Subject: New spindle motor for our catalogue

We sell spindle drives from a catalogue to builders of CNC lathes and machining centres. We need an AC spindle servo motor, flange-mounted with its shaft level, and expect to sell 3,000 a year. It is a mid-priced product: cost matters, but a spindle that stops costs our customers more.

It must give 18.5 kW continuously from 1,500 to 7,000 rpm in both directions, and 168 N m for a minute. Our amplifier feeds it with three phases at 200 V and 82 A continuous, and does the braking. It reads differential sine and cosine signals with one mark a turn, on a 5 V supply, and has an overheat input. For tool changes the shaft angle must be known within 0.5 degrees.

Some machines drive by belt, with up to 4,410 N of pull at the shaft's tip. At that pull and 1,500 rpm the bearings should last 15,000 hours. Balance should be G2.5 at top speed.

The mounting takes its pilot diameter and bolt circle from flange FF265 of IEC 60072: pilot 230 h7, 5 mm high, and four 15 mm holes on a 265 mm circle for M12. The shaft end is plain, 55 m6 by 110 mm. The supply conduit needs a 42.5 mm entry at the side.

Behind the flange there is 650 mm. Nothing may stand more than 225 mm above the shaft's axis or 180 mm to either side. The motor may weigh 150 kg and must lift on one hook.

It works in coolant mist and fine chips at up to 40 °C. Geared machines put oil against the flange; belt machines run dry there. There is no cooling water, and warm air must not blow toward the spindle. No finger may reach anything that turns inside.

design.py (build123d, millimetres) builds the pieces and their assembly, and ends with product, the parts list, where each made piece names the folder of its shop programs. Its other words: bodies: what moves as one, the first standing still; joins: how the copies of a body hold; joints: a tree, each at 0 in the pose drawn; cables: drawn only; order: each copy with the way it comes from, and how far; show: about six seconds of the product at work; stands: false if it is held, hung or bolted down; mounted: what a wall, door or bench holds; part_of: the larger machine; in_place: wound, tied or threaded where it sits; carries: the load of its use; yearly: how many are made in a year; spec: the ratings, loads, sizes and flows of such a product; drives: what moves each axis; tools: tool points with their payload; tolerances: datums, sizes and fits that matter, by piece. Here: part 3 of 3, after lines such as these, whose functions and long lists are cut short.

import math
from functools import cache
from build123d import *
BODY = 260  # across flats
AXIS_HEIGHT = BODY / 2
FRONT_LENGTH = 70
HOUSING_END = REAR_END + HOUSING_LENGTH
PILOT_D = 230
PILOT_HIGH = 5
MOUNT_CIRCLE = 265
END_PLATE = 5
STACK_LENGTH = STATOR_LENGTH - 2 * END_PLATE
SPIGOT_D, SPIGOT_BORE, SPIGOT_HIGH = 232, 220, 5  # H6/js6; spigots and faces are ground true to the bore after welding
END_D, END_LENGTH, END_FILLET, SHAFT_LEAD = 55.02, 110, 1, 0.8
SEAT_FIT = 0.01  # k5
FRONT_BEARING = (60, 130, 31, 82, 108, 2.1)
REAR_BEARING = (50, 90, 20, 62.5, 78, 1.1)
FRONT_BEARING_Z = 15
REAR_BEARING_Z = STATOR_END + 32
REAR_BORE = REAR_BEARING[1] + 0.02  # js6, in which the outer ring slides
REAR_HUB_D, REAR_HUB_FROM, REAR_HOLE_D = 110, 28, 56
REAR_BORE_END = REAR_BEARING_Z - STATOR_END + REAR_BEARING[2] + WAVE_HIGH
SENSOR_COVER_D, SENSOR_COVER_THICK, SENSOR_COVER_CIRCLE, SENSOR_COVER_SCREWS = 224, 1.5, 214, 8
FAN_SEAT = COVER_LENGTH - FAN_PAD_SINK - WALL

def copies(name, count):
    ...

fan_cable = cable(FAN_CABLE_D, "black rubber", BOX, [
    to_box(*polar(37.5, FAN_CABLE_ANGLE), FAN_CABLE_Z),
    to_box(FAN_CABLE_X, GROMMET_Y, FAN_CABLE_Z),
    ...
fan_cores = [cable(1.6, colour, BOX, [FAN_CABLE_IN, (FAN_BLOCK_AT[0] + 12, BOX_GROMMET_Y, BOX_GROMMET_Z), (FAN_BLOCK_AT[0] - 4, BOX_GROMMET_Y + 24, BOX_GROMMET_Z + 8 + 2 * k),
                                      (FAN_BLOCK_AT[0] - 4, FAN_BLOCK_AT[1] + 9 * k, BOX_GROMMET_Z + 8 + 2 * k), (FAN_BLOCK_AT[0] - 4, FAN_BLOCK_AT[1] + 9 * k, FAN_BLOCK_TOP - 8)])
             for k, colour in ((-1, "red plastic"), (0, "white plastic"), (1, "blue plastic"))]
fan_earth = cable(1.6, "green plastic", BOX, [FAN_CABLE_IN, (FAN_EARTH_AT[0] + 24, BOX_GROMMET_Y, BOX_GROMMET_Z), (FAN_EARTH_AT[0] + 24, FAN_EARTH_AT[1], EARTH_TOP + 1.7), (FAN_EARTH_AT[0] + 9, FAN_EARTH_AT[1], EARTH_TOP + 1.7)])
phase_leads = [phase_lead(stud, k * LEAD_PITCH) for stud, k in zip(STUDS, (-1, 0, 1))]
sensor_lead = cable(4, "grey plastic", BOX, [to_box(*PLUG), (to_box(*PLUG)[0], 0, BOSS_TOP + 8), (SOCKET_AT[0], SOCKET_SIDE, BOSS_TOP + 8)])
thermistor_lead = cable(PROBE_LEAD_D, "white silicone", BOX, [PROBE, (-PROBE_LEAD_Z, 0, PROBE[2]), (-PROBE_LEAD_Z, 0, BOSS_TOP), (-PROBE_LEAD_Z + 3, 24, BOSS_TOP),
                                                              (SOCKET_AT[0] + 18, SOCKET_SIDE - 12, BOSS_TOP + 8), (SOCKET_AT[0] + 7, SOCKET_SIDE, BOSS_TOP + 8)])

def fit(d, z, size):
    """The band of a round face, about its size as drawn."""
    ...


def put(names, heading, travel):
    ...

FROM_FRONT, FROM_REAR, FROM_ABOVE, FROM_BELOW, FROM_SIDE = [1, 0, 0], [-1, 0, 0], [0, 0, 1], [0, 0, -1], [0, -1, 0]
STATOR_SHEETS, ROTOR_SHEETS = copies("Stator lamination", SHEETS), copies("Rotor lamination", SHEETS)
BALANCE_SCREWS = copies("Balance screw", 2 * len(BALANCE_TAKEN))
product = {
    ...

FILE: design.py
    "tolerances": {
        # The shaft's end and its bearing seats are drawn in the middle of m6 and k5.
        "Shaft": {"features": [fit(END_D, -END_LENGTH / 2, "js6"),
                               fit(FRONT_BEARING[0] + SEAT_FIT, FRONT_BEARING_Z + FRONT_BEARING[2] / 2, "js5"),
                               fit(REAR_BEARING[0] + SEAT_FIT, REAR_BEARING_Z + REAR_BEARING[2] / 2, "js5")]},
        "Front bracket": {"datums": [[(PILOT_D + BODY) / 4, 0, 0], [PILOT_D / 2, 0, -PILOT_HIGH / 2]],
                          "features": [fit(PILOT_D, -PILOT_HIGH / 2, "h7"), fit(SPIGOT_D, FRONT_LENGTH - SPIGOT_HIGH / 2, "H6")]},
        "Rear bracket": {"features": [fit(REAR_BORE, (REAR_HUB_FROM + REAR_BORE_END) / 2, "js6"), fit(SPIGOT_D, SPIGOT_HIGH / 2, "H6")]},
        "Spigot ring": {"features": [fit(SPIGOT_D, END_PLATE + SPIGOT_HIGH / 2, "js6")]},
    },
    "joints": [
        {"name": "spindle", "type": "hinge", "on": "frame", "moves": "rotor", "at": [-FRONT_BEARING_Z, 0, AXIS_HEIGHT], "axis": [1, 0, 0]},
        {"name": "fan", "type": "hinge", "on": "frame", "moves": "fan", "at": [30 - HOUSING_END - FAN_SEAT, 0, AXIS_HEIGHT], "axis": [1, 0, 0]},  # runs one way only
    ],
    "drives": [
        {"joint": "spindle", "by": ["Stator winding-1", "Rotor cage-1"], "rated": 117.7, "peak": 168, "speed": 7000 * 6, "brake": False},
        {"joint": "fan", "by": ["Fan motor-1", "Fan impeller-1"], "rated": 0.12, "peak": 0.2, "speed": 2800 * 6, "brake": False},
    ],
    "tools": [{"on": "Shaft-1", "at": [END_LENGTH, 0, AXIS_HEIGHT], "payload_kg": 450}],  # no weight, but the rated 4410 N of belt pull at the tip
    "carries": [{"on": ["Shaft-1"], "newtons": 4410}],
    # Power: 200 V class, three phases, 82 A (95 A for 30 minutes), from the machine's spindle amplifier to the studs U, V, W;
    #   three 16 mm2 leads run to the winding. The supply's earth goes under the M8 screw in the box, on a milled boss;
    #   from there it runs through the box's four milled feet, and their screws with serrated washers, to the rear bracket's bare pad.
    #   Serrated washers bond the lid too.
    # Fan: 200 V, three phases, 0.24 A, from the cabinet's breaker to the spring clamps; the four-core cable runs to the fan, its earth to an M4 screw.
    # Signal: 5 V, 10 mA, from the amplifier to the twelve-pin socket; a shielded lead takes supply and the pairs A, B and Z (one mark a turn) to the sensor board's plug,
    #   and a pair runs to the thermistor, which the amplifier's overheat input reads. A, B and Z go to differential inputs of 10 kOhm or more.
    # There is no brake. Fuses and stop button are the machine's: the amplifier brakes the shaft, then its contactor opens.
    "cables": [*phase_leads, sensor_lead, thermistor_lead, fan_cable, *fan_cores, fan_earth],
    # Tie bolts (40 N m) and the retainer's, balance, sensor and housing screws go in with thread lock. Those through the fan cover and the
    #   inlet cone go in dry, onto steel sleeves; terminals and all that carries the earth go in dry, on lock washers.
    #   The two earth points outside are left for the installer.
    "order": [
        {"group": "stator", "steps": [
            {"put": STATOR_SHEETS[:1]},
            *[put(sheet, FROM_REAR, 5) for sheet in STATOR_SHEETS[1:]],  # turned by 180 degrees every 10 mm, which evens out the strip's wedge
            put(copies("Key bar", 2), FROM_REAR, STACK_LENGTH + 5),
            put("Spigot ring-1", FROM_FRONT, 10),
            put("Spigot ring-2", FROM_REAR, 10),  # pressed and welded
            put("Lifting boss-1", FROM_ABOVE, 10),
            put("Frame earth stud-1", FROM_SIDE, 10),  # the last weld; then both faces and spigots are ground on one mandrel in the bore
            {"put": ["Slot insulation-1"], "in_place": "threaded"},  # 36 liners and wedges, pushed in one by one and drawn as one
            {"put": ["Stator winding-1"], "in_place": "wound"},  # wound on formers and drawn into the slots
            {"put": copies("Phase insulation", 2), "in_place": "threaded"},  # laid between the groups before they are laced
            put("Thermistor-1", FROM_ABOVE, 10),
        ]},
        {"group": "core", "steps": [
            {"put": ROTOR_SHEETS[:1]},
            *[put(sheet, FROM_REAR, 5) for sheet in ROTOR_SHEETS[1:]],
            put("Rotor cage-1", FROM_REAR, 240),  # not slid in, but cast into the stack, whose bore is then ground
        ]},
        {"group": "rotor", "steps": [
            {"put": ["@core"]},
            put("Shaft-1", FROM_FRONT, 330),  # the core's rim is then ground between the shaft's centres
            put(BALANCE_SCREWS[:2], FROM_REAR, 15),  # balanced in two planes to G2.5 at 7000 rpm: 60 g mm in each
            put(BALANCE_SCREWS[2:], FROM_FRONT, 15),
            put("Bearing retainer-1", FROM_FRONT, 175),
            put(["Front bearing inner ring-1", "Front bearing outer ring-1"], FROM_FRONT, 165),
            put("Circlip-1", FROM_FRONT, 130),
            put(["Rear bearing inner ring-1", "Rear bearing outer ring-1"], FROM_REAR, 60),
        ]},
        {"group": "rear end", "steps": [
            {"put": ["Rear bracket-1"]},
            put("Wave spring-1", FROM_FRONT, 65),
        ]},
        {"group": "sensor head", "steps": [
            {"put": ["Sensor board-1"]},
            put("Sensing element-1", FROM_FRONT, 10),
            put("Sensor holder-1", FROM_FRONT, 15),
            put(copies("Board screw", 2), FROM_REAR, 15),
        ]},
        {"group": "studs", "steps": [
            {"put": ["Stud board-1"]},
            put(copies("Terminal stud", 3), FROM_BELOW, 40),
            put(copies("Stud nut", 3), FROM_ABOVE, 30),
        ]},
        {"group": "fan unit", "steps": [
            {"put": ["Fan cover-1"]},
            put(copies("Cover sleeve", 4) + copies("Fan sleeve", 4), FROM_FRONT, 10),
            put(["Fan motor-1", "Fan impeller-1"], FROM_FRONT, 115),
            put(copies("Fan washer", 4), FROM_REAR, 20),
            put(copies("Fan screw", 4), FROM_REAR, 30),
        ]},
        {"group": "cone", "steps": [{"put": ["Inlet cone-1"]}, put(copies("Cone sleeve", 4), FROM_REAR, 10)]},
        {"put": ["Front bracket-1"]},
        put("@rotor", FROM_REAR, 190),
        put(copies("Retainer screw seal", 4), FROM_FRONT, 120),
        put(copies("Retainer screw", 4), FROM_FRONT, 170),
        put("@stator", FROM_REAR, 360),  # both spigots are a transition fit, which the tie bolts draw home
        put("@rear end", FROM_REAR, 90),  # its slot passes the leads, which stand straight up
        put(copies("Tie bolt", 4), FROM_REAR, 345),
        put("Oil seal-1", FROM_FRONT, 125),
        put("Sensor ring-1", FROM_REAR, 45),
        put("@sensor head", FROM_REAR, 45),
        put(copies("Holder washer", 2), FROM_REAR, 30),
        put(copies("Holder screw", 2), FROM_REAR, 50),  # with a 0.15 mm shim between the element and the teeth
        put("Sensor gasket-1", FROM_REAR, 20),
        put("Sensor cover-1", FROM_REAR, 20),
        put(copies("Sensor cover screw", SENSOR_COVER_SCREWS), FROM_REAR, 25),
        put("Fan housing-1", FROM_REAR, 20),
        put(copies("Housing screw", 4), FROM_REAR, 100),
        put("Grommet-1", FROM_SIDE, 15),
        put("Lead bush-1", FROM_ABOVE, 30),  # down over the leads, like gasket and box
        put("Box gasket-1", FROM_ABOVE, 30),
        put("Terminal box-1", FROM_ABOVE, 45),
        put(copies("Box washer", 4), FROM_ABOVE, 65),
        put(copies("Box screw", 4), FROM_ABOVE, 80),
        put(["Grommet-2", "Grommet-3"], FROM_REAR, 15),
        put("Signal bush-1", FROM_ABOVE, 80),
        put("@studs", FROM_ABOVE, 50),
        put(copies("Stud board screw", 2), FROM_ABOVE, 55),
        put(copies("Cable lug", 3), FROM_ABOVE, 30),  # crimped on once the leads are through their bush
        put(copies("Terminal washer", 3), FROM_ABOVE, 25),
        put(copies("Terminal lock washer", 3), FROM_ABOVE, 25),
        put(copies("Terminal nut", 3), FROM_ABOVE, 25),
        put(["Signal socket-1", "Fan terminals-1", "Earth washer-1"], FROM_ABOVE, 55),
        put("Earth lock washer-1", FROM_ABOVE, 40),
        put([*copies("Connector screw", 4), "Earth screw-1"], FROM_ABOVE, 60),
        put("@cone", FROM_REAR, 10),
        put(copies("Cone screw", 4), FROM_REAR, 35),
        {"put": ["Cable tie-1"], "in_place": "tied"},  # 145 to 155 along the cable from the fan; the cable is then threaded through both grommets
        put("@fan unit", FROM_REAR, 30),  # as it closes, the cable is drawn out at the side until the tie meets its grommet, which leaves no slack by the wheel
        put(copies("Cover washer", 4), FROM_REAR, 110),
        put(copies("Cover screw", 4), FROM_REAR, 130),
        {"put": ["Cable tie-2"], "in_place": "tied"},
        put("Fan earth lug-1", FROM_ABOVE, 55),
        put("Fan earth lock washer-1", FROM_ABOVE, 40),
        put("Fan earth screw-1", FROM_ABOVE, 60),
        put("Lid gasket-1", FROM_ABOVE, 10),
        put("Box lid-1", FROM_ABOVE, 15),
        put(copies("Lid washer", 4), FROM_ABOVE, 10),
        put(copies("Lid screw", 4), FROM_ABOVE, 15),
        put("Frame earth spacer-1", FROM_SIDE, 20),
        put(["Bonding washer-1", "Frame earth washer-1"], FROM_SIDE, 45),
        put(["Bonding screw-1", "Frame earth nut-1"], FROM_SIDE, 55),
        put("Eye bolt-1", FROM_ABOVE, 70),
        put("Rating plate-1", [0, -1, 1], 20),
        put("Shaft protector-1", FROM_FRONT, 115),
    ],
    "show": [
        {"move": {"fan": 720}, "seconds": 1},
        {"move": {"spindle": 1440, "fan": 2880}, "seconds": 2.5, "steady": True},
        {"move": {"spindle": 90, "fan": 4680}, "seconds": 2},
        {"move": {"fan": 5040}, "seconds": 0.5},
    ],
    "stands": False,
    "mounted": ["Front bracket-1"],
    "part_of": "CNC machine tool",
    "spec": {
        "grams": 125000,
        "volts": 200,
        "watts": 18500,
        "mates": [["Front bracket-1", f"PCD {MOUNT_CIRCLE}"]],
        "loads": [{"joint": "spindle", "newton_metres": 168}, {"on": "Shaft-1", "newtons": 4410, "way": [0, 0, -1], "at": [END_LENGTH, 0, AXIS_HEIGHT]}],
    },
}
